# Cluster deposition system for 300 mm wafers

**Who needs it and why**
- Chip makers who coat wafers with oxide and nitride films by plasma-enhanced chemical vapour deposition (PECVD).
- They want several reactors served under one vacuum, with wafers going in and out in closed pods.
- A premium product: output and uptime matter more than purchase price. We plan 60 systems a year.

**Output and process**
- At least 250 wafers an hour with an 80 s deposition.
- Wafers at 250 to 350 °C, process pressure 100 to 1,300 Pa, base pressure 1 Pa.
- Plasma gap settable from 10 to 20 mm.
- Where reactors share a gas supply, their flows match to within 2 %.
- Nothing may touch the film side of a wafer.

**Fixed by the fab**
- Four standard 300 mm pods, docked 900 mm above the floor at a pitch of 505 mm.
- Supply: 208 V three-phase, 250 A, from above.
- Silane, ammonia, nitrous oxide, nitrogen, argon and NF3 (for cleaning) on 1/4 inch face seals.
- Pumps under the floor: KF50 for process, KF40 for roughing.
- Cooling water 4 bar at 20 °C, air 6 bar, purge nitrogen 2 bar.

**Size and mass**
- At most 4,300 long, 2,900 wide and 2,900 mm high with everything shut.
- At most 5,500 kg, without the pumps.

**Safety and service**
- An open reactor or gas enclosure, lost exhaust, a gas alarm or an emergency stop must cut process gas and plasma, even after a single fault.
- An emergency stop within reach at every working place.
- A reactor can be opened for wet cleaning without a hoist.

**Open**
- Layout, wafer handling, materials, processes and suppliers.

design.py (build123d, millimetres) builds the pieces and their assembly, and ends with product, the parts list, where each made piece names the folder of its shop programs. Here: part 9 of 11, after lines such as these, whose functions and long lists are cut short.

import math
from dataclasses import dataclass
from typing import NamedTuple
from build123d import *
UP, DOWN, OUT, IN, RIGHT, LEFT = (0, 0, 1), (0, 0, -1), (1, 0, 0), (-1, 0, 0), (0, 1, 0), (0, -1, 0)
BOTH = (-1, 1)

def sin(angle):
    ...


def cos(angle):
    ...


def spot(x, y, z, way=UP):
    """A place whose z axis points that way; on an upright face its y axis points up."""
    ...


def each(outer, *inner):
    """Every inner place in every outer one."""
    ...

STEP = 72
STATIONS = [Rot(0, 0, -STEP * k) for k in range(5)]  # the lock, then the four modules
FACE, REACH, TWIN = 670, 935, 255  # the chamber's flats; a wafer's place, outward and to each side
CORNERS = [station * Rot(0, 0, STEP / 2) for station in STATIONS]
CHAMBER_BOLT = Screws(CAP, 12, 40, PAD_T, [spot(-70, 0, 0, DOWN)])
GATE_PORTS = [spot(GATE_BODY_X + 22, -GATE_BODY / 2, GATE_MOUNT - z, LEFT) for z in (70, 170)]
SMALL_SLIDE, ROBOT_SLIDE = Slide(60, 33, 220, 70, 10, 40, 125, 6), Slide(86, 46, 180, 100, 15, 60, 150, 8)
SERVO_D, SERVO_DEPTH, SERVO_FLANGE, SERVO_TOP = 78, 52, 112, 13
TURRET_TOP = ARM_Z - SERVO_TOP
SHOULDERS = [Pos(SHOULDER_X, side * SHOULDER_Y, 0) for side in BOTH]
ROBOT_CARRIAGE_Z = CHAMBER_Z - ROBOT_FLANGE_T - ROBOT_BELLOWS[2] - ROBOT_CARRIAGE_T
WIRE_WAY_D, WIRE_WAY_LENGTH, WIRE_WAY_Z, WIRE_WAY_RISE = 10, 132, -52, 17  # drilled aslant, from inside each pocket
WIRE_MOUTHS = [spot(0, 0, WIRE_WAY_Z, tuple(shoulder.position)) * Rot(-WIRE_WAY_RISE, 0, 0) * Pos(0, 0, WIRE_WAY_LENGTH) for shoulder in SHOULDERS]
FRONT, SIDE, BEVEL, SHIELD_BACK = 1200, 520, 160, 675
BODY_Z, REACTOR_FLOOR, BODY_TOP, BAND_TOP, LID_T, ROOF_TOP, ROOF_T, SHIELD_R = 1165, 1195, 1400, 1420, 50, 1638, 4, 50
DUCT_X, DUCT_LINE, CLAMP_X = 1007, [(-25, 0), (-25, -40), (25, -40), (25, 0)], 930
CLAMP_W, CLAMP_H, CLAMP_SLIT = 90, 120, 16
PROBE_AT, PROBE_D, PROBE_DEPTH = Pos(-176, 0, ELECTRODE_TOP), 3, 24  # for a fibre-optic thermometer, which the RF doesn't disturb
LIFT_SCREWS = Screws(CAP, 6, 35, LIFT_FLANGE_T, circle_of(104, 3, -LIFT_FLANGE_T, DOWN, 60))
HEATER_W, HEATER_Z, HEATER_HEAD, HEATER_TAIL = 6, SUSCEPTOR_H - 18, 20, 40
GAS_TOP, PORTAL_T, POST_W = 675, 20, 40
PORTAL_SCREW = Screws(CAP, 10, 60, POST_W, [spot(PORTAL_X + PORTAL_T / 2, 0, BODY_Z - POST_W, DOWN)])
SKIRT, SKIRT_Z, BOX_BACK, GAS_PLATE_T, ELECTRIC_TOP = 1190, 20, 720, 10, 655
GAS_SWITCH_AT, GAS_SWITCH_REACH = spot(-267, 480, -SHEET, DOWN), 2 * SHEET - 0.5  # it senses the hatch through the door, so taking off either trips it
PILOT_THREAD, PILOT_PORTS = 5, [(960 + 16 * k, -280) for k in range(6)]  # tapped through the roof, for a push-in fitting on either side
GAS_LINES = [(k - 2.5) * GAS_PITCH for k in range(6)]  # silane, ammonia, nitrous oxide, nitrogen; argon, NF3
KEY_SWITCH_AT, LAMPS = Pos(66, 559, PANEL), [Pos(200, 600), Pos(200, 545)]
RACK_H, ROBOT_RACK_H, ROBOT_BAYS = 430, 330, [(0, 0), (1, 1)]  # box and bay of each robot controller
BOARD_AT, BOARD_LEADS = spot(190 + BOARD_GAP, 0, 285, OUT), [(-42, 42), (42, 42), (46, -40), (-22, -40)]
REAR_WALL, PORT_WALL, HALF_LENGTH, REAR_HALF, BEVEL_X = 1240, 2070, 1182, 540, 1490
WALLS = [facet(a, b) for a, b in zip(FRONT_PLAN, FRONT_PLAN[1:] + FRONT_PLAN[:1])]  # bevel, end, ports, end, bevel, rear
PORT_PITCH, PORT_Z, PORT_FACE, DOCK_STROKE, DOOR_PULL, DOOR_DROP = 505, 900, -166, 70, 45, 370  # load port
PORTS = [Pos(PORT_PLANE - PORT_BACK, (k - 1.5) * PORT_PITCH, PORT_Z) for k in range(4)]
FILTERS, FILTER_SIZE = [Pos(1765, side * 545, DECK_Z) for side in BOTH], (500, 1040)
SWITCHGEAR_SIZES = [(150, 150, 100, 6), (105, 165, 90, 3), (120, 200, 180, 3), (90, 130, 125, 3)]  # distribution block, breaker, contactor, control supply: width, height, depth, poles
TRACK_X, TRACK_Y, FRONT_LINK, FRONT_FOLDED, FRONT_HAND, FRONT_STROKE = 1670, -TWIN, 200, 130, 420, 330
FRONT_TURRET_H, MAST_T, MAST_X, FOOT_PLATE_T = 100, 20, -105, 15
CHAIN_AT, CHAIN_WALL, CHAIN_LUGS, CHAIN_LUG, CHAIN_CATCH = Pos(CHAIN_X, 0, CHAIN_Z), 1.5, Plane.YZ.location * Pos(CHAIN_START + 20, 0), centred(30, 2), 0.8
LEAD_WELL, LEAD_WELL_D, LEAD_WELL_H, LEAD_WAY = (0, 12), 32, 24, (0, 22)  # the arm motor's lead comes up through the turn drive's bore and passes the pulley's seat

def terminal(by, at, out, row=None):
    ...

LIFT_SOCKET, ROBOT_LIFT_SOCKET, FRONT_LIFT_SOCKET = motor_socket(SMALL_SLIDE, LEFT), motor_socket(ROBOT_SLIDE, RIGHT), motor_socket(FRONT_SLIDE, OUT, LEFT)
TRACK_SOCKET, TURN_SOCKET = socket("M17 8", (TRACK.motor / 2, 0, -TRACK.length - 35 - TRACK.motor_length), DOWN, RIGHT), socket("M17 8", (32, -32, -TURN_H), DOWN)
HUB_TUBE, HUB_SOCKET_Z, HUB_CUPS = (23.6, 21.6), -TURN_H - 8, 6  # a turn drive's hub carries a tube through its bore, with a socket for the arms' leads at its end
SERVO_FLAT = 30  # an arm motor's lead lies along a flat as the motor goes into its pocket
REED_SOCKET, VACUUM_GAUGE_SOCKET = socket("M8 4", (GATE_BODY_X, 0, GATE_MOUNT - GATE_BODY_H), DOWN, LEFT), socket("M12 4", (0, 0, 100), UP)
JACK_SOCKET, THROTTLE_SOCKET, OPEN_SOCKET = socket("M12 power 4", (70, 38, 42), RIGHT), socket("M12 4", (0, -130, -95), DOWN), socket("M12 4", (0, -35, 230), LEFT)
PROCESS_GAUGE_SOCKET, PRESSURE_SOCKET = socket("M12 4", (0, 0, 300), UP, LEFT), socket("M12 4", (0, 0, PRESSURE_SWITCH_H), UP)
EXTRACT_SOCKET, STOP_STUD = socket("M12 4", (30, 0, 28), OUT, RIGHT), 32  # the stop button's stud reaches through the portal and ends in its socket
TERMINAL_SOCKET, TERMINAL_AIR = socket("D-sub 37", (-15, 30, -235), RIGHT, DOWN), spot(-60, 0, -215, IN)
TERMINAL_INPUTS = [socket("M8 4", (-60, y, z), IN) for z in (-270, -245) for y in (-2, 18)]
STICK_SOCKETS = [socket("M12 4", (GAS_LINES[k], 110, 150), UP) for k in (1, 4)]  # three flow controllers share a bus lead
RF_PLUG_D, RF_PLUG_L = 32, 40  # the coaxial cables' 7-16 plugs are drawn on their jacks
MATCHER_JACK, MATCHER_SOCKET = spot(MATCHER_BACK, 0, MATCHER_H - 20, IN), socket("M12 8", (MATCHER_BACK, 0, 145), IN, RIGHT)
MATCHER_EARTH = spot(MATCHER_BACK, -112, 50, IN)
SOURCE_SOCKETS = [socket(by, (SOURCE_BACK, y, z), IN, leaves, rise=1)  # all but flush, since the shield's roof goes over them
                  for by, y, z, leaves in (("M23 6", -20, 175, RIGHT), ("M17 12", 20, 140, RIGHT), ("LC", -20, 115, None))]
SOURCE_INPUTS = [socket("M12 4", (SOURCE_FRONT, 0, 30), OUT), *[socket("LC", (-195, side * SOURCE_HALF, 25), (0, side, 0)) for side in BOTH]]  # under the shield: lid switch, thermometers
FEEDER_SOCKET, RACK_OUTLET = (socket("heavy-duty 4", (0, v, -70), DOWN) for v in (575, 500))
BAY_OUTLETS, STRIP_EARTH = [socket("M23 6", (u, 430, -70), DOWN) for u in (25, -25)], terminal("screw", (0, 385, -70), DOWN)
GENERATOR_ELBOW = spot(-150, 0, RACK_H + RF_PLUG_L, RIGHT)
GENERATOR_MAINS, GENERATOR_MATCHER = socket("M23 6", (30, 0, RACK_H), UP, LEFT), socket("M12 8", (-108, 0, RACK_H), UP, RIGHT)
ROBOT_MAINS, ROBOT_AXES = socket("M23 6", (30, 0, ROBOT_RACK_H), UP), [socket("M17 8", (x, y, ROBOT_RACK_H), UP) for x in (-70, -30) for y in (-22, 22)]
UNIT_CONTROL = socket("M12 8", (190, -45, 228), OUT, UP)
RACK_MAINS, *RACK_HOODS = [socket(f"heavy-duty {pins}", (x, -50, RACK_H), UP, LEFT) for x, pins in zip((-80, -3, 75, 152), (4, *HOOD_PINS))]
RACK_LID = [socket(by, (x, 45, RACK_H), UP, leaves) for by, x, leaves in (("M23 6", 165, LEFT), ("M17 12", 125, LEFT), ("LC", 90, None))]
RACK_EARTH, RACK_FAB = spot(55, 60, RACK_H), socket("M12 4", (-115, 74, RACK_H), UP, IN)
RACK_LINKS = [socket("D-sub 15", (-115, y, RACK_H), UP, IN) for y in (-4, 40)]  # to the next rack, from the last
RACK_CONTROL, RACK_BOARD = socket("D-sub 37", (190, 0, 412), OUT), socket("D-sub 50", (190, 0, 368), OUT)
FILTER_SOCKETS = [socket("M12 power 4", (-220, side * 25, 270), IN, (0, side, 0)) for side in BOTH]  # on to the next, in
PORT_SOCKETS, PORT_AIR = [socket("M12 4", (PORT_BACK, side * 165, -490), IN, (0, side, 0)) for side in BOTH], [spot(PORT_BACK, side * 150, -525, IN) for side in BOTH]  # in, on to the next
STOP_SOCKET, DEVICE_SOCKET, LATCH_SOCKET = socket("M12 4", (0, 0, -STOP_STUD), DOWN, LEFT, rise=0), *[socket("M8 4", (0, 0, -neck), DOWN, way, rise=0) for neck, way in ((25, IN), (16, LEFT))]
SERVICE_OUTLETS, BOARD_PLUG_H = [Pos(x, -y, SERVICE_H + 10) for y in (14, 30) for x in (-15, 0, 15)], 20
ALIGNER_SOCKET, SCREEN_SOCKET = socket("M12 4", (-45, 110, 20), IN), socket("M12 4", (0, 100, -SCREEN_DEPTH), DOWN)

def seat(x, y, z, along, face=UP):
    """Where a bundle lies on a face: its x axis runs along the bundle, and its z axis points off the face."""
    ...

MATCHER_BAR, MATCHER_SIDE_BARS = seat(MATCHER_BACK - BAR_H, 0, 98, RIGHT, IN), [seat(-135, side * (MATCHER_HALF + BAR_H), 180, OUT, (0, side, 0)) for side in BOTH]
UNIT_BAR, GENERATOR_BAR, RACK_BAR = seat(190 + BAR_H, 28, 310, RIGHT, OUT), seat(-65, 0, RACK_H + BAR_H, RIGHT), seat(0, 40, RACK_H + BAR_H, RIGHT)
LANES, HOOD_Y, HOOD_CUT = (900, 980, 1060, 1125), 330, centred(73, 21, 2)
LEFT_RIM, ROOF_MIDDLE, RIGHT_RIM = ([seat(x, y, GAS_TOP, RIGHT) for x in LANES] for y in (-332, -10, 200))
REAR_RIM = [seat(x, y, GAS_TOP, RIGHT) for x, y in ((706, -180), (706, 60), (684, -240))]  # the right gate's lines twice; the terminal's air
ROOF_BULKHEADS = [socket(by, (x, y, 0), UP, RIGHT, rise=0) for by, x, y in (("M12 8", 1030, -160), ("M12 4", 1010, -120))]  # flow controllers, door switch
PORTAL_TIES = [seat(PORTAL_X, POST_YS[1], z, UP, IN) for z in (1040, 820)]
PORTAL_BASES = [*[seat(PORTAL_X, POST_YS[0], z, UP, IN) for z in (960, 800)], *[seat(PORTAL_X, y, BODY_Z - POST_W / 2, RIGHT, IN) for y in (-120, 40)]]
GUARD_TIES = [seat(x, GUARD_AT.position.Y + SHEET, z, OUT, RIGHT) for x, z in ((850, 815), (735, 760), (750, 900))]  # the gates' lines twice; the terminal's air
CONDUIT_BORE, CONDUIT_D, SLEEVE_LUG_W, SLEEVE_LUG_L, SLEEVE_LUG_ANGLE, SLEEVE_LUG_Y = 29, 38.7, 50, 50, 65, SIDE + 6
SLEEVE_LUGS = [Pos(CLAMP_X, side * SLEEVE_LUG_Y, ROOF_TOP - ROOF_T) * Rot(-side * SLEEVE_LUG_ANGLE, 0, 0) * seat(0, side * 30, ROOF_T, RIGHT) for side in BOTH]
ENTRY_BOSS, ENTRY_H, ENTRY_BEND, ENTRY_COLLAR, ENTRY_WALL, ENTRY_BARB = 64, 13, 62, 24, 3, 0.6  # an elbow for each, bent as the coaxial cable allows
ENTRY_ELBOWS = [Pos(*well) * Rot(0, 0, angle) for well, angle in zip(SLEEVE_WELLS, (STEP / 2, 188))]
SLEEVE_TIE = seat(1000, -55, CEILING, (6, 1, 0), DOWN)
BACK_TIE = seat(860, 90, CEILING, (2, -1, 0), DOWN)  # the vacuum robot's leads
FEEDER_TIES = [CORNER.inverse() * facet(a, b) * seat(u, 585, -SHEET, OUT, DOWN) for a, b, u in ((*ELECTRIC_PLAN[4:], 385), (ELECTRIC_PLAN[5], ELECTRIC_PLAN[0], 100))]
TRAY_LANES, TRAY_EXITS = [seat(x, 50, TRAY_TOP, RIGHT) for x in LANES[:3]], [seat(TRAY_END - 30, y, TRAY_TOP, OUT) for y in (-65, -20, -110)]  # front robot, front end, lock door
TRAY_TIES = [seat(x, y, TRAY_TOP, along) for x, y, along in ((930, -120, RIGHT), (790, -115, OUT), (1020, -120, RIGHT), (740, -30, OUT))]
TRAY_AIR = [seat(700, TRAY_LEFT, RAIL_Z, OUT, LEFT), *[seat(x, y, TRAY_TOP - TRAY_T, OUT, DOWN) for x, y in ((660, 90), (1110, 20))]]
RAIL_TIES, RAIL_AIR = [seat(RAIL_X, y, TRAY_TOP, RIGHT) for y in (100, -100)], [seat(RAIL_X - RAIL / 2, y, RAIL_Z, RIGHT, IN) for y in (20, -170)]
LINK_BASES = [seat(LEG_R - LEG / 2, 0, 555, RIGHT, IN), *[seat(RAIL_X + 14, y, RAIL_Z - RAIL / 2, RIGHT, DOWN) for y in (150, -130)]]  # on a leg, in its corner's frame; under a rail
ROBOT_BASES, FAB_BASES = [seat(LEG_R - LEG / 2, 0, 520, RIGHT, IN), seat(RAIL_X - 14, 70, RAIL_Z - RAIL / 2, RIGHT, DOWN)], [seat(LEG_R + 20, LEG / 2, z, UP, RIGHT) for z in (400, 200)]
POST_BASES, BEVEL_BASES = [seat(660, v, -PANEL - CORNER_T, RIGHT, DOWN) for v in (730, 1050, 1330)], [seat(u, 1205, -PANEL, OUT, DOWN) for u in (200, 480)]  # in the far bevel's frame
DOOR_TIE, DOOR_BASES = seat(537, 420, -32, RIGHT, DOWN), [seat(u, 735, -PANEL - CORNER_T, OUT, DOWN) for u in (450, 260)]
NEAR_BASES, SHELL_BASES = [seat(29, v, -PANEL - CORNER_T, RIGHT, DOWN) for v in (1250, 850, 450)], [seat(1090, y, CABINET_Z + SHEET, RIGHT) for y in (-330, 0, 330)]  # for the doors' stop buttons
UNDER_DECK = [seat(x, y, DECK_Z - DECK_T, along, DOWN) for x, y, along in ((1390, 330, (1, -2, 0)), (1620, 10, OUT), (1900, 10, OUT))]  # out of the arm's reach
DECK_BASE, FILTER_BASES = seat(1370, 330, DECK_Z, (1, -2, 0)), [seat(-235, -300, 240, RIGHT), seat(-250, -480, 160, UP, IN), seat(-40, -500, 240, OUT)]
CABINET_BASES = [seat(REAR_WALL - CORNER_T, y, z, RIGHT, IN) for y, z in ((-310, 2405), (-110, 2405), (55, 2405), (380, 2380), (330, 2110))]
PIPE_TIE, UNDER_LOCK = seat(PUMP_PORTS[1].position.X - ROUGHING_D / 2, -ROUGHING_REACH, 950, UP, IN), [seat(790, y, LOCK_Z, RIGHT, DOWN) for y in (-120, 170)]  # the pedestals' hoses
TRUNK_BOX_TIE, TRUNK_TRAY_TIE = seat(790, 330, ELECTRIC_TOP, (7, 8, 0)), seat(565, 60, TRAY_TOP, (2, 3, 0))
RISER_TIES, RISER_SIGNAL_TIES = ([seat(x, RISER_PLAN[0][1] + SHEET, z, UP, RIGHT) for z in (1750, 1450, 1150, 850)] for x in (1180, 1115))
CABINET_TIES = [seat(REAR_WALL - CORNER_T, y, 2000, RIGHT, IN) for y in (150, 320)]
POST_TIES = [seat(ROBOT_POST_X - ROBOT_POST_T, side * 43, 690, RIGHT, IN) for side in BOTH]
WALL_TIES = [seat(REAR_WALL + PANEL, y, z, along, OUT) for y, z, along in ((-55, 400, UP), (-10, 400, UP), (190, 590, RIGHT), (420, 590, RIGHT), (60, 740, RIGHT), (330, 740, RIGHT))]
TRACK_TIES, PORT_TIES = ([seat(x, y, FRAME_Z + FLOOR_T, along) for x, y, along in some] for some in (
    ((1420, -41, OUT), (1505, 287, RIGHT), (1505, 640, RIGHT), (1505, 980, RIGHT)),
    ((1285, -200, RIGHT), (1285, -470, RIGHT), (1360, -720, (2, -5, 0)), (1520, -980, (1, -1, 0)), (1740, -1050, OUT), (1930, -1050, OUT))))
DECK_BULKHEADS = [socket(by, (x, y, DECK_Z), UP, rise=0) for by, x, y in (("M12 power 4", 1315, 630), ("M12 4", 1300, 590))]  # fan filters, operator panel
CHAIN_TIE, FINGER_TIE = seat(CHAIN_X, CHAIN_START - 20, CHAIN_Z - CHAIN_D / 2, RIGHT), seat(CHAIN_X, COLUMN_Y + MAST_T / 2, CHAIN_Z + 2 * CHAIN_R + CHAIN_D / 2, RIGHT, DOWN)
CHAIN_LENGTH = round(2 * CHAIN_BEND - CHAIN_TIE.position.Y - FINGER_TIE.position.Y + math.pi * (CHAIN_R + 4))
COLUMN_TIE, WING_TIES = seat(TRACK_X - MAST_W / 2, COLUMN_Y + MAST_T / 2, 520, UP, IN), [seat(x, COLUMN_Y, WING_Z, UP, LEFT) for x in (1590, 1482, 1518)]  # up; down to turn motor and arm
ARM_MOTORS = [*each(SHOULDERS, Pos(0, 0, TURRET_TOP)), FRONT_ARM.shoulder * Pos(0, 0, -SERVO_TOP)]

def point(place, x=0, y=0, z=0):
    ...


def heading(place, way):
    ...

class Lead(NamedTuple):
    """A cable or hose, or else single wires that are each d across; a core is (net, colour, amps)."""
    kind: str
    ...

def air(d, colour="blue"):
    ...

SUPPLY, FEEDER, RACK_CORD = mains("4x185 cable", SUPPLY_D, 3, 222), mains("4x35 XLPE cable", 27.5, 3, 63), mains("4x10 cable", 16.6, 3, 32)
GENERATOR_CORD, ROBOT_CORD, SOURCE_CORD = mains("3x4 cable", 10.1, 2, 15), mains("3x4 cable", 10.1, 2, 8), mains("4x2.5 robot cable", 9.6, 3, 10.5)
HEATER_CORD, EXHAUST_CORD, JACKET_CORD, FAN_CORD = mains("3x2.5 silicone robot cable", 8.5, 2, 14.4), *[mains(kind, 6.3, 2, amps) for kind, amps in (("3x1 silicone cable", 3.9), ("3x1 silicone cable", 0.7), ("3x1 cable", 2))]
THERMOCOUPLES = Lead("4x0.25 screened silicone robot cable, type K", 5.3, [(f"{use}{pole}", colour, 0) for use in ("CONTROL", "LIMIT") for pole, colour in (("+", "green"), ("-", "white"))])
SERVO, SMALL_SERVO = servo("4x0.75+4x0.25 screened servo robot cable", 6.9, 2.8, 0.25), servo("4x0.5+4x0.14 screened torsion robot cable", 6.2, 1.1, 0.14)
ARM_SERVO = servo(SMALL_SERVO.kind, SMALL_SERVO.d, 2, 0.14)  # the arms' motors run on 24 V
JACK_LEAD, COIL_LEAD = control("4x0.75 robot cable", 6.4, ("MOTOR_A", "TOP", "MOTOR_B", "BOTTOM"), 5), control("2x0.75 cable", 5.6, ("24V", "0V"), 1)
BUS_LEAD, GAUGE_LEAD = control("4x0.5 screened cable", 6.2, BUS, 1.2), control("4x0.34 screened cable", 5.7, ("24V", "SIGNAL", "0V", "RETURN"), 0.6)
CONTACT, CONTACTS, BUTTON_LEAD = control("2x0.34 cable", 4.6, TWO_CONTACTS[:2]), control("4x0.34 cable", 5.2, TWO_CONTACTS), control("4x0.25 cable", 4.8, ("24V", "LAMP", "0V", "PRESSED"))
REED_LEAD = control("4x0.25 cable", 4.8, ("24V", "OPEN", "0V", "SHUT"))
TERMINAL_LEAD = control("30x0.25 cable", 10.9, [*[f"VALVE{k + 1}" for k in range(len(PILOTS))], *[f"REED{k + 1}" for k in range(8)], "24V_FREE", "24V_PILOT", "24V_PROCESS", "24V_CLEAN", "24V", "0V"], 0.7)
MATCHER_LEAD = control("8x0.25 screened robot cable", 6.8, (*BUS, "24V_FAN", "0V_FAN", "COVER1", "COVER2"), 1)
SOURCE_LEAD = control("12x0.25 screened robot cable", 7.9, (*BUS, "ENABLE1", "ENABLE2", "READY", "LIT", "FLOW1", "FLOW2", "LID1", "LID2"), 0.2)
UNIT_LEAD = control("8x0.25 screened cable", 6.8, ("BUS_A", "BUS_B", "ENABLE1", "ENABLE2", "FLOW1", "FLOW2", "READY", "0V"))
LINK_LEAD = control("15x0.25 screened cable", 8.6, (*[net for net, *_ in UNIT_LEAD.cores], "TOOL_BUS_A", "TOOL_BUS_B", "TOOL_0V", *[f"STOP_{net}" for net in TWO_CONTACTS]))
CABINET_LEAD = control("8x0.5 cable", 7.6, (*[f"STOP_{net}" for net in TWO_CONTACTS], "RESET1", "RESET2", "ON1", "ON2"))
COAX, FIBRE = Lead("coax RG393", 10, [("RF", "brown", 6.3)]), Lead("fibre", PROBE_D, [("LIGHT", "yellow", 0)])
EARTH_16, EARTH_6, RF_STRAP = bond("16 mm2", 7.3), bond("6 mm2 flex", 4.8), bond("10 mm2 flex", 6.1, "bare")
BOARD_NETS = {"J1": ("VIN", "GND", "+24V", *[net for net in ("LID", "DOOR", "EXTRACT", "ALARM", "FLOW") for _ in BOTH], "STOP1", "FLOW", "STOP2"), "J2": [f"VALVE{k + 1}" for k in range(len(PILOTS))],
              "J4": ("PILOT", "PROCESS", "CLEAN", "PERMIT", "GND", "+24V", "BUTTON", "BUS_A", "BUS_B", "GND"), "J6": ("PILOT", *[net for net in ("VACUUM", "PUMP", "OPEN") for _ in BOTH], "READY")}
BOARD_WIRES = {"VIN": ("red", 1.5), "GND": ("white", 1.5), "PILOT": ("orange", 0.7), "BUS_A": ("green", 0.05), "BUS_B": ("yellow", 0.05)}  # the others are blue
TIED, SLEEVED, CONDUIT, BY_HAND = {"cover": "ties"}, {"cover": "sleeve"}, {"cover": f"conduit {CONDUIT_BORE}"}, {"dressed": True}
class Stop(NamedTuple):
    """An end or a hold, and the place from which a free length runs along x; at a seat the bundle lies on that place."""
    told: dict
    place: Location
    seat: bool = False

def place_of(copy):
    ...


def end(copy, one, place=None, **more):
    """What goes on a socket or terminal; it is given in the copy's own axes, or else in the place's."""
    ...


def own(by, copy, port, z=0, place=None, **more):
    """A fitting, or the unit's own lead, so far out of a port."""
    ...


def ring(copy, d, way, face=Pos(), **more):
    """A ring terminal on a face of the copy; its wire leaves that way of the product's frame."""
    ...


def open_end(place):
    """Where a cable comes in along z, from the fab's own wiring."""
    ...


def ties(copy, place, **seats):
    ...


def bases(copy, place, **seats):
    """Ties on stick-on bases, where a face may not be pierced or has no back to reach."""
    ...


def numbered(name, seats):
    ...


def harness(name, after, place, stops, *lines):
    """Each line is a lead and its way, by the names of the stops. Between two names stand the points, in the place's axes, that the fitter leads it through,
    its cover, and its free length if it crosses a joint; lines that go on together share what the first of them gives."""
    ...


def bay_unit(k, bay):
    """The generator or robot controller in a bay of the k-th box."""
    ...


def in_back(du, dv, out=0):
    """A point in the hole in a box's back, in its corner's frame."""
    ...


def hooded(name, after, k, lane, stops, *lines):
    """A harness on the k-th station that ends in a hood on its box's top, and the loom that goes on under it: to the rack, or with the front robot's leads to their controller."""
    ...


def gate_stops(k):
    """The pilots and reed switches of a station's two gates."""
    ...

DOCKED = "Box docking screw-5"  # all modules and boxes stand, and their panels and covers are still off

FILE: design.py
# ---- wiring of a module. Each of its looms ends in a hood on the electric box, so module and box part without a tool.
def wire_module(n):
    module, roof, portal, valves = STATIONS[n], f"Gas box roof-{n}", f"Module portal-{n}", f"Valve terminal-{n + 1}"
    twins = {"left": 2 * n - 1, "right": 2 * n}
    lanes = [ties(roof, module, left_rim=LEFT_RIM[k], rim=RIGHT_RIM[k]) | bases(roof, module, middle=ROOF_MIDDLE[k]) for k in range(len(LANES))]
    posts = ties(portal, module, **numbered("post", PORTAL_TIES)) | bases(portal, module, **numbered("portal", PORTAL_BASES))
    across = ("middle", TIED, "rim", TIED, "hood")

    hooded(f"Drives {n}", DOCKED, n, 0,
           lanes[0] | {f"{side}_lift": end(f"Lift slide-{k}", LIFT_SOCKET) for side, k in twins.items()}
           | {"jack": end(f"Lid jack-{n}", JACK_SOCKET), "pressure": end(f"Pressure switch-{n}", PRESSURE_SOCKET), "extract": end(f"Extract switch-{n}", EXTRACT_SOCKET)},
           (SMALL_SERVO.to("LEFT_LIFT"), "left_lift", (863, -386, 722), "left_rim", *across),
           (SMALL_SERVO.to("RIGHT_LIFT"), "right_lift", (862, 130, 724), "rim", "hood"),
           (JACK_LEAD.to("JACK"), "jack", "rim", "hood"),
           (CONTACTS.to("PRESSURE"), "pressure", (880, 115, 770), "rim", "hood"),
           (CONTACT.to("EXTRACT"), "extract", *across))

    # The heaters' leads hang in loops that take the lifts' stroke. The reactor is earthed under the portal's screw, on a toothed washer.
    over_portal = ("portal3", TIED, "portal4", TIED, "post1", TIED, "post2", (1090, 95, 715), TIED, "rim", "hood")
    heater_ways = {"left": (660, (945, -215, 800), (970, -60, 700), TIED), "right": (450, (940, 215, 845), (965, 105, 760), TIED)}
    hooded(f"Heaters {n}", DOCKED, n, 1,
           lanes[1] | posts | {f"{side}_heater": own("lead", f"Heater-{k}", spot(0, 0, -HEATER_TAIL, DOWN), pitch=0) for side, k in twins.items()}
           | {"exhaust": own("lead", f"Exhaust heater-{n}", Pos(), 14, pitch=0), "jacket": own("lead", f"Isolation valve-{n}", spot(70, -24, 192, DOWN)),
              "earth": ring(f"Portal screw-{n}", PORTAL_SCREW.d, heading(module, (-1, 1, 0))), "conduit_end": Stop({}, module * seat(1040, 330, 745, (-1, -10, -1)))},
           *[(lead.to(f"{side.upper()}_HEATER"), f"{side}_heater", *way, "rim", TIED, "hood") for side, way in heater_ways.items() for lead in (HEATER_CORD, THERMOCOUPLES)],
           *[(lead.to("EXHAUST"), "exhaust", (1118, -212, 1141), TIED, *over_portal) for lead in (EXHAUST_CORD, THERMOCOUPLES)],
           (EARTH_6.to("REACTOR"), "earth", (1155, 70, 1112), *over_portal[4:]),
           (JACKET_CORD.to("JACKET"), "jacket", (1058, 478, 800), {"cover": "white conduit 12"}, "conduit_end", (1035, 170, 760), (1005, 120, 722), "rim", "hood"))

    flow_leads = [BUS_LEAD.to(f"FLOW{k + 1}") for k in range(len(STICK_SOCKETS))]
    hooded(f"Signals {n}", DOCKED, n, 2,
           lanes[2] | posts | {"terminal": end(valves, TERMINAL_SOCKET), "gauge": end(f"Process gauge-{n}", PROCESS_GAUGE_SOCKET), "throttle": end(f"Throttle valve-{n}", THROTTLE_SOCKET),
                               "open": end(f"Isolation valve-{n}", OPEN_SOCKET), "fork": Stop({}, module * seat(1005, 410, 885, DOWN, OUT)),
                               "stop": end(f"Stop button box-{n}", STOP_SOCKET, after=f"Stop button box-{n}")}
           | {key: end(roof, one, module * Pos(0, 0, GAS_TOP), mates=f"Gas box {n}.{key}") for key, one in zip(("flow", "door"), ROOF_BULKHEADS)},
           (TERMINAL_LEAD.to("TERMINAL"), "terminal", (975, -385, 820), (1045, -395, 735), "left_rim", *across),
           (GAUGE_LEAD.to("GAUGE"), "gauge", *across),
           (CONTACTS.to("STOP"), "stop", "portal1", "portal2", (1120, -200, 712), *across),
           *[(lead, "flow", *across) for lead in flow_leads],
           (CONTACT.to("GAS_DOOR"), "door", *across),
           *[(lead, key, "fork", (1060, 270, 800), (1085, 110, 745), TIED, "rim", "hood") for key, lead in (("throttle", BUS_LEAD.to("THROTTLE")), ("open", CONTACT.to("OPEN")))])

    along_guard, behind = ("guard1", TIED, "guard2"), ((672, -380, 715), TIED, "rear1", TIED, "rear2")
    harness(f"Air {n}", DOCKED, module,
            gate_stops(n) | lanes[3] | ties(f"Side guard-{n}", module, **numbered("guard", GUARD_TIES)) | ties(roof, module, **numbered("rear", REAR_RIM))
            | numbered("gas", [own("fitting", roof, Pos(*port, GAS_TOP), place=module) for port in PILOT_PORTS])
            | {"isolation": own("fitting", f"Isolation valve-{n}", spot(76, 0, 94, DOWN))},
            (air(6).to("LEFT_OPEN"), "pilot1", *along_guard, (640, -420, 850), "left_open"),
            (air(6).to("LEFT_SHUT"), "pilot2", *along_guard, (650, -405, 785), "left_shut"),
            (air(6).to("RIGHT_OPEN"), "pilot3", *along_guard, *behind, "right_open"),
            (air(6).to("RIGHT_SHUT"), "pilot4", *along_guard, *behind, "right_shut"),
            (REED_LEAD.to("LEFT_GATE"), "left_input", "guard2", (630, -390, 762), "left_reeds"),
            (REED_LEAD.to("RIGHT_GATE"), "right_input", "guard2", *behind, "right_reeds"),
            *[(air(4).to(f"GAS{k + 1}"), f"pilot{k + 10}", f"gas{k + 1}") for k in range(len(PILOT_PORTS))],
            (air(6).to("ISOLATION"), "pilot16", (1080, -425, 735), "left_rim", "middle", "rim", (1095, 440, 715), "isolation"))

    # No lead or hose passes the gas box's wall: plugs and fittings in its roof keep it tight.
    harness(f"Gas box {n}", f"Gas stick screw-{2 * n}", module,
            {key: end(roof, terminal(one.by, (*tuple(one.mouth.position)[:2], GAS_TOP), DOWN), module, mates=f"Signals {n}.{key}") for key, one in zip(("flow", "door"), ROOF_BULKHEADS)}
            | numbered("stick", [end(f"Gas stick-{n}", one, keyed="numbered sleeves") for one in STICK_SOCKETS])
            | {"switch": own("lead", f"Gas door switch-{n}", Pos(), 72 - GAS_SWITCH_REACH)}
            | numbered("gas", [own("fitting", roof, spot(*port, GAS_TOP - GAS_PLATE_T, DOWN), place=module) for port in PILOT_PORTS])
            | numbered("valve", [own("fitting", f"Gas stick-{n}", Pos(line, 160), 85) for line in GAS_LINES]),
            *[(lead, f"stick{k + 1}", "flow") for k, lead in enumerate(flow_leads)],
            (CONTACT.to("GAS_DOOR"), "switch", "door"),
            *[(air(4).to(f"GAS{k + 1}"), f"gas{k + 1}", f"valve{k + 1}") for k in range(len(PILOT_PORTS))])

    # The RF comes back from each susceptor through a copper braid.
    harness(f"RF straps {n}", DOCKED, module,
            {f"{side}_carriage": ring(f"Lift table screw-{2 * k}", SMALL_SLIDE.bolt, heading(module, RIGHT)) for side, k in twins.items()}
            | {f"{side}_flange": ring(f"Lift flange screw-{3 * k - 2}", LIFT_SCREWS.d, heading(module, RIGHT)) for side, k in twins.items()},
            *[(RF_STRAP, f"{side}_carriage", 360, (900, y + 135, 1040), f"{side}_flange") for side, y in zip(twins, (-TWIN, TWIN))])


def wire_lid(n):
    module, source, twins = STATIONS[n], f"Plasma source-{n}", {"left": 2 * n - 1, "right": 2 * n}
    # Under the shield, the lid switch and the electrodes' fibre-optic thermometers plug into the plasma source, whose leads carry them on.
    harness(f"Lid {n}", f"Source screw-{2 * n}", module,
            {"switch": own("lead", f"Lid switch-{n}", Pos(), 73 - LID_T), "input": end(source, SOURCE_INPUTS[0])}
            | {f"{side}_probe": own("fitting", f"Electrode-{k}", PROBE_AT) for side, k in twins.items()}
            | {f"{side}_fibre": end(source, one) for side, one in zip(twins, SOURCE_INPUTS[1:])},
            (CONTACT.to("LID"), "switch", "input"),
            *[(FIBRE.to(side.upper()), f"{side}_probe", f"{side}_fibre") for side in twins])

    # A sleeve is tied to the lid at the roof's edge, and the opening lid draws 230 of it up through the clamp, out of the loop that hangs below. The right one also carries the
    # plasma source's leads and the lid's earth. The left one goes to the generator in the next box; the twin valve's pilots leave it at a tee beside the valve terminal.
    for way, (side, k), box, bay, elbow in zip(BOTH, twins.items(), ((n + 1) % 5, n), (1, 0), ENTRY_ELBOWS):
        matcher, generator, rack, corner = f"Matcher-{k}", bay_unit(box, bay), f"Module controller-{n + 1}", module.inverse() * CORNERS[box]
        well = CORNERS[box] * elbow * Pos(0, 0, ELECTRIC_TOP)
        mouth = well * Pos(ENTRY_BEND + ENTRY_COLLAR / 2, 0, ENTRY_H + ENTRY_BEND)
        stops = ({"jack": own("7-16", matcher, MATCHER_JACK, 20 + RF_PLUG_L, drawn=matcher), "matcher": end(matcher, MATCHER_SOCKET.swivelled(90 - 90 * way)),
                  "output": own("7-16", generator, GENERATOR_ELBOW, RF_PLUG_L, drawn=generator, fitted_in_place=True), "tuning": end(generator, GENERATOR_MATCHER),
                  "lug": Stop({"tie": f"Shield roof-{n}"}, module * SLEEVE_LUGS[way > 0] * Pos(0, 0, CONDUIT_D / 2)),
                  "tee": Stop({}, mouth * Pos(80, 0)), "entry": Stop({"by": f"Sleeve entry-{box + 1}"}, mouth),
                  "lid_earth": ring(matcher, 6, heading(module, RIGHT), MATCHER_EARTH), "rack_earth": ring(rack, 6, heading(CORNERS[n], (0.5, -0.866, 0)), RACK_EARTH)}
                 | ties(matcher, place_of(matcher), back_bar=MATCHER_BAR, side_bar=MATCHER_SIDE_BARS[way > 0]) | ties(f"Electric box top-{n + 1}", CORNERS[n], top=SLEEVE_TIE)
                 | numbered("source", [end(source, one) for one in SOURCE_SOCKETS]) | numbered("rack", [end(rack, one) for one in RACK_LID])
                 | numbered("valve", [own("fitting", f"Gas valve-{n}", spot(10 + 8 * j, 89, 29, RIGHT)) for j in range(2)]) | gate_stops(n))
        clamp = [(CLAMP_X, way * (SIDE + CLAMP_W / 2), z) for z in (1370, 1240)]
        if way > 0:
            loop = (1290, *clamp, *[point(corner, *at) for at in ((975, -60, 1050), (850, -45, 870), (930, -30, 730))], CONDUIT)
            inside, to_output = (point(corner, 1140, -22, 622), point(corner, 1085, -38, 600), TIED, "top"), [point(corner, 850, -105, 600)]
        else:
            loop = (1250, *clamp, (1020, -578, 1050), (1140, -565, 860), (1040, -510, 722), CONDUIT, "tee", CONDUIT)
            inside, to_output = (), [point(corner, 828, 20, 588)]
        down = ("side_bar", (900, way * 468, 1772), SLEEVED, "lug", *loop, "entry",
                *[point(module.inverse() * well, ENTRY_BEND * (1 - cos(angle)), 0, ENTRY_H + ENTRY_BEND * sin(angle)) for angle in (45, 0)])
        lines = [(COAX.to(side.upper()), "jack", (570, way * 330, 1818), (650, way * 403, 1818), {"cover": "silver braid"}, *down, *inside, *to_output, "output"),
                 (MATCHER_LEAD.to(f"{side.upper()}_MATCHER"), "matcher", (700, way * 385, 1805), *down, *inside, "tuning")]
        if way > 0:
            lines += [(lead, start, "back_bar", (700, 392, 1785), TIED, *down, point(corner, x, 50, 598), finish) for lead, start, x, finish in (
                (SOURCE_CORD.to("SOURCE"), "source1", 1142, "rack1"), (SOURCE_LEAD.to("SOURCE"), "source2", 1122, "rack2"),
                (FIBRE.to("THERMOMETERS"), "source3", 1105, "rack3"), (EARTH_6.to("LID"), "lid_earth", 1090, "rack_earth"))]
        else:
            lines += [(air(4, "white").to(f"LID_VALVE{j + 1}"), f"valve{j + 1}", (968 + 4 * j, -540, 1668 + 6 * j), "lug", "tee", (800, -505, 775), (880, -490 - 6 * j, 812), f"pilot{j + 5}") for j in range(2)]
        harness(f"{side.capitalize()} sleeve {n}", DOCKED, module, stops, *lines)


# ---- wiring within an electric box, in its corner's frame
def wire_box(k):
    corner, strip, rack, units, built = CORNERS[k], f"Breaker strip-{k + 1}", f"Module controller-{k + 1}", [bay_unit(k, bay) for bay in range(2)], f"Sleeve entry-{k + 1}"
    turn = 0 if k else 180  # the lock's box has its strip on the other side
    cords = [(ROBOT_CORD, ROBOT_MAINS) if (k, bay) in ROBOT_BAYS else (GENERATOR_CORD, GENERATOR_MAINS.swivelled(turn)) for bay in range(2)]
    if k:
        bar = ties(units[0], place_of(units[0]), bar=GENERATOR_BAR)
        ways = [((925, -335, 520), "bar"), ((975, -350, 500),), ((905, -350, 490), "bar", *[(960, -130, 545)] * ((k, 1) in ROBOT_BAYS)), ((910, -365, 455), "bar", (800, -110, 610))]
    else:
        bar = ties(rack, place_of(rack), bar=RACK_BAR)
        ways = [((905, 185, 540),), ((950, 235, 490), "bar", (950, -100, 560), (985, -205, 545)), ((975, 215, 495), "bar"), ((1005, 258, 425), (965, 215, 495), "bar", (945, 65, 565), (880, 45, 592), (800, 40, 555), (750, 30, 535))]
    harness(f"Mains {k + 1}", built, corner,
            bar | {"outlet": end(strip, RACK_OUTLET, keyed="sockets against the feeder's pins"), "rack": end(rack, RACK_MAINS.swivelled(turn), keyed="coding pins"), "earth_bar": end(strip, STRIP_EARTH),
                   "stud": ring(f"Box earth stud-{k + 1}", 8, heading(corner, (-0.174, -0.985, 0)) if k else DOWN, Pos(0, 0, 2))}
            | numbered("outlet", [end(strip, one, keyed="coded inserts") for one in BAY_OUTLETS]) | numbered("unit", [end(copy, one) for copy, (_, one) in zip(units, cords)]),
            (RACK_CORD.to("RACK"), "outlet", *ways[0], "rack"),
            *[(cord.to(f"BAY{bay + 1}"), f"outlet{bay + 1}", *ways[bay + 1], f"unit{bay + 1}") for bay, (cord, _) in enumerate(cords)],
            (EARTH_16, "earth_bar", *ways[3], "stud"))

    board = place_of(f"Interlock board-{k + 1}")
    harness(f"Board {k + 1}", f"Board screw-{k + 1}", board,
            {ref: Stop({"board": f"Interlock board-{k + 1}", "ref": ref, "keyed": "coding pegs"}, board * Pos(*at, BOARD_PLUG_H) * Rot(0, -90, 0)) for ref, at in zip(BOARD_NETS, BOARD_LEADS)} | {"rack": end(rack, RACK_BOARD)},
            *[(Lead("0.34 mm2", 1.56, [(net, *BOARD_WIRES.get(net, ("blue", 0.05))) for net in nets], True, ref), ref, (0.55 * u, (v + 83) / 2, 55 if v > 0 else 80), TIED, "rack")
              for (ref, nets), (u, v) in zip(BOARD_NETS.items(), BOARD_LEADS)])

    fronts = {name: one for bay, copy in enumerate(units) for name, one in ties(copy, place_of(copy), **{f"bar{bay + 1}": UNIT_BAR}).items()}
    to_rack = ("bar2", (1200, 5, 455), (1228, 68, 487), TIED, "rack")
    buttons = range(len(LAMPS) if k else 0)
    harness(f"Control {k + 1}", built, corner,
            fronts | {"rack": end(rack, RACK_CONTROL), "key": end(f"Key switch-{k + 1}", DEVICE_SOCKET.swivelled(180 * bool(k)), after=f"@box cover {k + 1}")}
            | numbered("unit", [end(copy, UNIT_CONTROL) for copy in units]) | numbered("button", [end(f"Push button-{2 * k + n - 1}", DEVICE_SOCKET, keyed="numbered sleeves") for n in buttons]),
            (UNIT_LEAD.to("BAY1"), "unit1", "bar1", *to_rack),
            (UNIT_LEAD.to("BAY2"), "unit2", *to_rack),
            (CONTACT.to("KEY"), "key", *([(1172, -290, 520), (1180, -200, 430), *to_rack] if k else [(1285, 30, 530), (1250, 55, 480), "rack"])),
            *[(BUTTON_LEAD.to(f"BUTTON{n + 1}"), f"button{n + 1}", (1238, 115 - 10 * n, 545 - 25 * n), "rack") for n in buttons])

    # The tool's bus and the stop loop run from rack to rack, round the frame, and with them the control of the module's second generator.
    # The fab's pump and gas alarm contacts are joined under the floor.
    after, leg, onward = (k + 1) % 5, f"Frame leg-{k + 1}", Rot(0, 0, -STEP)
    harness(f"Link {k + 1}", DOCKED, corner,
            {"this": end(rack, RACK_LINKS[0], keyed="pins against sockets"), "next": end(f"Module controller-{after + 1}", RACK_LINKS[1]), "fab": end(rack, RACK_FAB),
             "floor": open_end(corner * Pos(640, 120, 5))}
            | bases(leg, corner, leg=LINK_BASES[0], **numbered("down", FAB_BASES)) | bases(f"Frame rail-{k + 1}", STATIONS[k], **numbered("rail", LINK_BASES[1:])),
            (LINK_LEAD.to(f"LINK{k + 1}"), "this", in_back(-12, -30), (545, 95, 552), "leg", "rail1", "rail2", point(onward, *in_back(-28, -17, 110)), point(onward, *in_back(-28, -17)), "next"),
            (CONTACTS.to("FAB"), "fab", in_back(-35, 13), (620, 100, 530), "down1", "down2", "floor"))


# ---- wiring of the platform
DEVICES, WIRED = [f"{name}-1" for name in ("Distribution block", "Main breaker", "Main contactor", "Control supply")], "@front end"
ON_TRAY = ties("Lock tray-1", Pos(), **numbered("tray", TRAY_TIES), **numbered("lane", TRAY_LANES), **numbered("exit", TRAY_EXITS), **numbered("under", TRAY_AIR[1:]))
ON_WALL = ties("Lower rear panel-1", Pos(), **numbered("wall", WALL_TIES))
ON_FLOOR = ties("Front end floor-1", Pos(), **numbered("track", TRACK_TIES), **numbered("floor", PORT_TIES))
ONTO_BOX = [(x, 150, 672) for x in LANES]  # from the tray up to the hoods

def pole(k, u, way, by="screw", back=35, **more):
    """A terminal in the top (1) or bottom (-1) of the k-th device in the cabinet, so far behind its front."""
    _, height, depth, _ = SWITCHGEAR_SIZES[k]
    return end(DEVICES[k], terminal(by, (u, way * height / 2, depth - back), (0, way, 0), UP), **more)


def wire_feeders():
    """The five feeders come down the riser, and go round the frame on its rails; each branches off to a box, through whose back its plug passes."""
    rails = {name: one for k, station in enumerate(STATIONS) for name, one in ties(f"Frame rail-{k + 1}", station, **numbered(f"rail{k + 1}_", RAIL_TIES)).items()}
    down_riser = ["back1", TIED, "back2", (1185, 480, 1940), *[step for k in range(len(RISER_TIES)) for step in (TIED, f"riser{k + 1}")],
                  (1100, 495, 718), (930, 455, 697), TIED, "box", (680, 200, 697), TIED, "tray", TIED, "rail1_2"]
    round_frame = [down_riser]
    for k in range(1, 5):
        round_frame.append([*round_frame[-1], point(CORNERS[k], 478, 0, 660), TIED, f"rail{k + 1}_1", TIED, f"rail{k + 1}_2"])
    stops = (rails | ties("Cabinet back-1", Pos(), **numbered("back", CABINET_TIES)) | ties("Feeder riser-1", Pos(), **numbered("riser", RISER_TIES))
             | ties("Electric box top-1", Pos(), box=TRUNK_BOX_TIE) | ties("Lock tray-1", Pos(), tray=TRUNK_TRAY_TIE)
             | {"earth_bar": pole(0, -68, -1, back=90), "chamber": ring("Chamber bolt-2", CHAMBER_BOLT.d, heading(CORNERS[1], RIGHT))})
    feeders = []
    for k, way in enumerate(round_frame):
        box = (k + 1) % 5
        stops |= {f"block{box + 1}": pole(0, 29 * (k - 2), -1, back=50, pitch=16), f"strip{box + 1}": end(f"Breaker strip-{box + 1}", FEEDER_SOCKET)}
        stops |= ties(f"Electric box back-{box + 1}", CORNERS[box], **numbered(f"box{box + 1}_", FEEDER_TIES))
        inside = [point(CORNERS[box], 785, 5, 600), f"box{box + 1}_1", f"box{box + 1}_2"] if box else [point(CORNERS[box], 890, 150, 600)]
        feeders.append((FEEDER.to(f"FEEDER{box + 1}"), f"block{box + 1}", (1190, 10 - 29 * k, 2048), *way, point(STATIONS[k], 535, -225, 640), point(CORNERS[box], *in_back(20, 12)), *inside, f"strip{box + 1}"))
    harness("Feeders", WIRED, Pos(), stops, *feeders, (EARTH_16, "earth_bar", *down_riser, (470, -200, 780), (455, -225, 930), "chamber"))


def wire_air_mains():
    """Air goes from the service block along the inner faces of the rails, to each station's valve terminal."""
    stops, hoses, way = ties("Lock tray-1", Pos(), tray=TRAY_AIR[0]), [], [(447, 108, 520), TIED]
    for k, station in enumerate(STATIONS):
        for n, one in enumerate(RAIL_AIR):
            stops |= (ties if k + n < 4 else bases)(f"Frame rail-{k + 1}", station, **{f"rail{k + 1}_{n + 1}": one})
        stops |= {f"outlet{k + 1}": own("fitting", "Service block-1", SERVICE_OUTLETS[k]), f"terminal{k + 1}": own("fitting", f"Valve terminal-{k + 1}", TERMINAL_AIR, 10)}
        if k:
            stops |= ties(f"Gas box roof-{k}", station, **{f"rim{k}": REAR_RIM[2]}) | ties(f"Side guard-{k}", station, **{f"guard{k}": GUARD_TIES[2]})
            way += [TIED, f"rail{k}_2", TIED]
        way.append(f"rail{k + 1}_1")
        branch = [point(station, 600, -110, 610), point(station, 665, -175, 682), f"rim{k}", point(station, 668, -385, 790), f"guard{k}"] if k else [(600, -165, 570), "tray", (810, -300, 760), (815, -410, 900)]
        hoses.append((air(8).to(f"TERMINAL{k + 1}"), f"outlet{k + 1}", *way, point(station, 478, -70, 548), *branch, f"terminal{k + 1}"))
    harness("Air mains", DOCKED, Pos(), stops, *hoses)


def wire_lock():
    inward = ("tray1", TIED, "tray4")
    harness("Lock air", DOCKED, Pos(),
            gate_stops(0) | ON_TRAY | ties("Lock roughing line-1", Pos(), pipe=PIPE_TIE) | bases("Lock body-1", Pos(), **numbered("lock", UNDER_LOCK))
            | numbered("pedestal", [own("fitting", f"Pedestal cylinder-{k}", spot(-26, 0, 100, IN)) for k in (1, 2)])
            | numbered("pump", [own("fitting", f"Roughing valve-{k}", Pos(), 175) for k in (1, 2)]) | numbered("vent", [own("fitting", f"Vent valve-{k}", Pos(), 85) for k in (1, 2)]),
            (air(6).to("LEFT_OPEN"), "pilot1", (820, -445, 800), (650, -400, 880), "left_open"),
            (air(6).to("LEFT_SHUT"), "pilot2", (830, -445, 770), (655, -400, 800), "left_shut"),
            (air(6).to("RIGHT_OPEN"), "pilot3", (930, -300, 690), *inward, (635, 50, 790), "right_open"),
            (air(6).to("RIGHT_SHUT"), "pilot4", (938, -300, 690), *inward, (645, 50, 750), "right_shut"),
            (REED_LEAD.to("LEFT_GATE"), "left_input", (640, -380, 785), "left_reeds"),
            (REED_LEAD.to("RIGHT_GATE"), "right_input", (845, -375, 830), (915, -270, 690), *inward, (620, 50, 735), "right_reeds"),
            (air(6).to("PEDESTAL1"), "pilot5", (885, -330, 800), (835, -245, 860), "pipe", (850, -240, 1040), "pedestal1"),
            (air(6).to("PEDESTAL2"), "pilot6", (890, -325, 790), (835, -240, 855), "pipe", (815, -190, 1110), "lock1", "lock2", (825, 252, 1105), "pedestal2"),
            (air(6).to("CHAMBER_PUMP"), "pilot7", (954, -300, 690), *inward, (590, -35, 755), (330, -10, 730), "pump1"),
            (air(6).to("LOCK_PUMP"), "pilot8", (962, -300, 690), "tray1", "pump2"),
            (air(6).to("CHAMBER_VENT"), "pilot10", (935, -290, 705), *inward, (600, -10, 765), (370, 110, 790), "vent1"),
            (air(6).to("LOCK_VENT"), "pilot11", (943, -290, 705), "tray1", "vent2"))

    door_stops = {f"{side}_{use}": own("fitting", f"Gate cylinder-{k}", port, 14) for side, k in (("right", 11), ("left", 12)) for use, port in zip(("open", "shut"), GATE_PORTS)}
    door_stops |= {f"{side}_reeds": end(f"Gate cylinder-{k}", REED_SOCKET) for side, k in (("right", 11), ("left", 12))}
    through, along_wall = ("exit3", (REAR_WALL, -105, 655)), ((1268, -50, 700), TIED, "wall5", TIED, "wall6")
    harness("Lock door", "Gate screw-12", Pos(),
            gate_stops(0) | door_stops | ON_TRAY | ON_WALL | numbered("input", [end("Valve terminal-1", one, keyed="numbered sleeves") for one in TERMINAL_INPUTS[2:]]),
            *[(air(6).to(f"DOOR_LEFT_{use.upper()}"), f"pilot{12 + k}", (1000, -280 - 10 * k, 700), (1070, -145, 652), *through, (1290, -115 - 10 * k, 800 - 50 * k), f"left_{use}") for k, use in enumerate(("open", "shut"))],
            *[(air(6).to(f"DOOR_RIGHT_{use.upper()}"), f"pilot{14 + k}", (1020, -290 - 10 * k, 700), (1075, -150, 650), *through, *along_wall, (1262, 400 - 20 * k, 825 - 50 * k), f"right_{use}") for k, use in enumerate(("open", "shut"))],
            (REED_LEAD.to("DOOR_LEFT"), "input1", (815, -400, 860), (900, -330, 740), (1040, -170, 660), *through, (1310, -150, 735), "left_reeds"),
            (REED_LEAD.to("DOOR_RIGHT"), "input2", (825, -385, 860), (910, -320, 745), (1045, -165, 665), *through, *along_wall, (1280, 375, 755), "right_reeds"))

    # The lock's signals, and the stop loop's lead to the safety relay in the cabinet
    hooded("Lock signals", WIRED, 0, 2,
           ON_TRAY | ties("Feeder riser-1", Pos(), **numbered("riser", RISER_SIGNAL_TIES)) | bases("Cabinet back-1", Pos(), back=CABINET_BASES[4])
           | {"terminal": end("Valve terminal-1", TERMINAL_SOCKET), "relay": pole(3, -20, -1, back=90, pitch=5), "stop": end("Stop button box-7", STOP_SOCKET, after="Stop button box-7")}
           | bases("Cabinet shell-1", Pos(), **numbered("shell", SHELL_BASES)) | numbered("gauge", [end(f"Vacuum gauge-{k}", VACUUM_GAUGE_SOCKET) for k in (1, 2)]),
           (TERMINAL_LEAD.to("TERMINAL"), "terminal", (990, -300, 705), "tray3", "lane3", ONTO_BOX[2], TIED, "hood"),
           (GAUGE_LEAD.to("CHAMBER_GAUGE"), "gauge1", (420, -120, 755), (590, -115, 720), "tray2", (1000, -70, 665), "lane3", "hood"),
           (GAUGE_LEAD.to("LOCK_GAUGE"), "gauge2", (1045, -50, 720), "lane3", "hood"),
           (CABINET_LEAD.to("CABINET"), "relay", "back", (1125, 465, 1990), "riser1", "riser2", "riser3", "riser4", (1120, 440, 752), (1135, 120, 700), (1105, -5, 670), "lane3", "hood"),
           (CONTACTS.to("CABINET_BUTTON"), "stop", (880, -470, 1985), "shell1", "shell2", "shell3", (1115, 474, 1862), "riser1", "riser2", "riser3", "riser4", "lane3", "hood"))


def wire_turret(name, hub, after, *motors):
    """The arm motors' own wires go down the turn drive's tube, and are soldered to the socket before it is screwed into the tube's end. Gives the plug that goes on there."""
    for k, (lead, motor, way) in enumerate(motors):
        cups = end(hub, terminal("solder", (0, 6 * k - 3 * len(motors[1:]), HUB_SOCKET_Z + HUB_CUPS), UP), pitch=0)
        harness(f"{name} arm {k + 1}", after, Pos(), {"cups": cups, "motor": motor}, (lead.stripped("0.5 mm2", 1.7), "cups", *way, BY_HAND, "motor"))
    return end(hub, terminal("M17 17", (0, 0, HUB_SOCKET_Z), DOWN))


def wire_vacuum_robot():
    """The arms' leads hang in a loop and rise along the robot's axis, where they take the half turn each way as a twist."""
    arms, motors = [ARM_SERVO.to(f"ARM{k + 1}") for k in range(len(SHOULDERS))], []
    for k, (side, mouth) in enumerate(zip(BOTH, each([Pos(0, 0, TURRET_TOP)], *WIRE_MOUTHS))):
        outlet = spot(0, 0, mouth.position.Z, tuple(SHOULDERS[k].position)) * spot(0, 0, SHOULDERS[k].position.length - SERVO_FLAT - 6, DOWN)
        way = [*[(0, side * 3, z) for z in (ROBOT_CARRIAGE_Z, TURRET_TOP + WIRE_WAY_Z - 4)], *[point(mouth, 0, 1, z) for z in (9 - WIRE_WAY_LENGTH, -16)]]
        motors.append((arms[k], own("lead", f"Arm motor-{k + 1}", outlet, place=Pos(), pitch=0), way))
    stops = (numbered("axis", [end(bay_unit(*ROBOT_BAYS[1]), one, keyed="coded inserts") for one in ROBOT_AXES])
             | ties("Electric box top-2", CORNERS[1], box=BACK_TIE) | bases("Frame leg-2", CORNERS[1], leg=ROBOT_BASES[0]) | bases("Frame rail-2", STATIONS[1], rail=ROBOT_BASES[1])
             | ties("Robot post-1", Pos(), **numbered("post", POST_TIES)) | {"lift": end("Robot lift slide-1", ROBOT_LIFT_SOCKET), "turn": end("Turn motor-1", TURN_SOCKET)}
             | {"hub": wire_turret("Vacuum robot", "Turn hub-1", "Arm motor screw-6", *motors)})
    to_post = ("box", point(CORNERS[1], *in_back(-10, 30)), point(CORNERS[1], 540, 105, 535), TIED, "leg", TIED, "rail", (-130, -330, 620), TIED, "post1", TIED, "post2")
    to_hub = (1280, (-200, 150, 560), (-150, 120, 260), (-60, 45, 140), (0, 0, 260), "hub")
    harness("Vacuum robot", DOCKED, Pos(), stops,
            *[(lead, f"axis{k + 1}", point(CORNERS[1], 935 + 10 * k, 5, 600), *to_post, *way) for k, (lead, way) in enumerate((
                (SERVO.to("LIFT"), ((-178, 145, 645), "lift")), (SERVO.to("TURN"), ((-150, 140, 680), (-10, 70, 600), (35, -20, 640), "turn")), *[(arm, to_hub) for arm in arms]))])


# ---- wiring of the front end
def wire_front_robot():
    """Three leads run through the chain. Those of the turn drive and the arm then hang in loops under the mast, which take its stroke; the arm's also takes the half turn each way."""
    to_hood = ("track1", (1300, -50, 160), TIED, "wall1", (1262, -58, 600), TIED, "exit1", (950, -45, 645), TIED, "lane1", ONTO_BOX[0], TIED, "hood")
    chain = ("finger", CHAIN_LENGTH, {"chain": True}, "trough", (1545, 20, 88), TIED, *to_hood)
    column = ("wing1", TIED, "column", (1595, -150, 400), (1578, -165, 330), TIED, *chain)
    arm, (_, lead_y), tongue = ARM_SERVO.to("ARM"), LEAD_WAY, Pos(0, 0, CHAIN_WALL)
    way = [point(ARM_MOTORS[2], 0, y, z - FRONT_TURRET_H) for y, z in ((2, 6), (lead_y, LEAD_WELL_H - 6))]
    hub = wire_turret("Front robot", "Turn hub-2", "Arm motor screw-9", (arm, own("lead", "Arm motor-3", spot(*LEAD_WAY, -SERVO_DEPTH, DOWN), pitch=0), way))
    hooded("Front robot", WIRED, 0, 0,
           ON_TRAY | ON_WALL | ON_FLOOR | ties("Cable trough-1", Pos(), trough=CHAIN_TIE * tongue) | ties("Lift column-1", Pos(), finger=FINGER_TIE * tongue, column=COLUMN_TIE, **numbered("wing", WING_TIES))
           | {"track": end("Track-1", TRACK_SOCKET), "lift": end("Front lift slide-1", FRONT_LIFT_SOCKET), "turn": end("Turn motor-2", TURN_SOCKET), "hub": hub},
           (SERVO.to("TRACK"), "track", (1545, 1085, 92), "track4", "track3", "track2", (1495, 40, 86), *to_hood),
           (SERVO.to("LIFT"), "lift", (1592, -190, 250), *chain),
           (SMALL_SERVO.to("TURN"), "turn", 590, (1560, -197, 585), "wing2", (1536, -110, 762), *column),
           (arm, "hub", 720, (TRACK_X, TRACK_Y, 680), (1594, -182, 520), "wing3", (1554, -108, 742), *column))


def wire_front_end():
    """The ports hand their bus and their air on from one to the next, and the second fan filter feeds the first."""
    to_hood = ("exit2", (1020, -12, 640), TIED, "lane2", ONTO_BOX[1], TIED, "hood")
    slot = ((1262, -12, 600), TIED)
    round_floor = [step for k in range(6, 0, -1) for step in (f"floor{k}", TIED)] + [(1262, -50, 170), "wall2"]
    down_post = ("post1", (1262, 528, 625), TIED, "wall4", TIED, "wall3", (1275, 70, 625), (REAR_WALL, 15, 650), TIED, *to_hood)
    fans, panel, port_bus, port_air = FAN_CORD.to("FANS"), BUS_LEAD.to("PANEL"), BUS_LEAD.to("PORTS"), air(8).to("PORTS")
    ports = {f"{use}{k + 1}": one for k in range(len(PORTS)) for use, one in zip(("in", "on", "air_in", "air_on"), [*[end(f"Load port-{k + 1}", one, keyed="pins against sockets") for one in PORT_SOCKETS],
                                                                                                                *[own("fitting", f"Load port-{k + 1}", one) for one in PORT_AIR]])}
    under_deck, over_deck = ({key: end("Filter deck-1", terminal(one.by, one.mouth.position, out), Pos(), mates=f"{other}.{key}")
                              for key, one in zip(("fans", "panel"), DECK_BULKHEADS)} for out, other in ((DOWN, "Filter deck"), (UP, "Front end")))
    hooded("Front end", "Door latch-1", 0, 1,
           ON_TRAY | ON_WALL | ON_FLOOR | ports | under_deck | bases("Filter deck-1", Pos(), **numbered("deck", UNDER_DECK))
           | bases("Far rear post-1", WALLS[4], **numbered("post", POST_BASES)) | bases("Near rear post-1", WALLS[0], **numbered("near", NEAR_BASES)) | bases("Lower bevel panel-1", WALLS[4], **numbered("bevel", BEVEL_BASES))
           | ties("Door frame-1", WALLS[0], tab=DOOR_TIE) | bases("Door frame-1", WALLS[0], **numbered("door", DOOR_BASES))
           | {"stop": end("Stop button box-5", STOP_SOCKET.swivelled(180)), "door_stop": end("Stop button box-6", STOP_SOCKET), "latch": end("Door latch-1", LATCH_SOCKET), "aligner": end("Aligner-1", ALIGNER_SOCKET), "air": own("fitting", "Service block-1", SERVICE_OUTLETS[5])},
           (port_bus, "in1", (2030, -1020, 300), (2000, -1050, 130), *round_floor, *slot, *to_hood),
           (port_air, "air_in1", (2010, -950, 300), (1995, -1040, 130), *round_floor, *slot[:1], (1205, 10, 632), "under2", "under1", (520, 105, 520), "air"),
           *[line for k in range(1, len(PORTS)) for line in ((port_bus, f"on{k}", f"in{k + 1}"), (port_air, f"air_on{k}", (2010, (k - 2) * PORT_PITCH, 370), f"air_in{k + 1}"))],
           (CONTACTS.to("SERVICE_DOOR"), "latch", "door2", "door1", "tab", 560, (1455, -1010, 220), (1470, -1010, 120), *round_floor[4:], *to_hood),
           (CONTACTS.to("DOOR_BUTTON"), "door_stop", "near1", "near2", "near3", (1272, -545, 130), *round_floor[8:], *to_hood),
           *[(lead, key, "post3", TIED, "post2", TIED, *down_post) for key, lead in (("fans", fans), ("panel", panel))],
           (CONTACTS.to("STOP"), "stop", "deck3", "deck2", "deck1", "post3", "post2", *down_post),
           (BUS_LEAD.to("ALIGNER"), "aligner", "bevel1", "bevel2", "post2", *down_post))
    harness("Filter deck", "Aligner screw-2", Pos(),
            over_deck | {f"fan{k}_{use}": end(f"Fan filter-{k}", one, keyed="pins against sockets") for k in (1, 2) for use, one in zip(("on", "in"), FILTER_SOCKETS)}
            | {"screen": end("Operator panel-1", SCREEN_SOCKET, after="Operator panel-1")} | bases("Filter deck-1", Pos(), deck=DECK_BASE)
            | bases("Fan filter-2", FILTERS[1], **numbered("far", FILTER_BASES)) | bases("Fan filter-1", FILTERS[0], near=FILTER_BASES[0] * Pos(600, 0)),
            (fans, "fans", (1400, 660, 1760), "fan2_in"),
            (fans, "fan2_on", "far1", "near", "fan1_in"),
            (panel, "panel", (1315, 520, 1625), "deck", (1470, 130, 1580), "far2", (1530, 60, 1785), "far3", (1900, 10, 1830), "screen"))
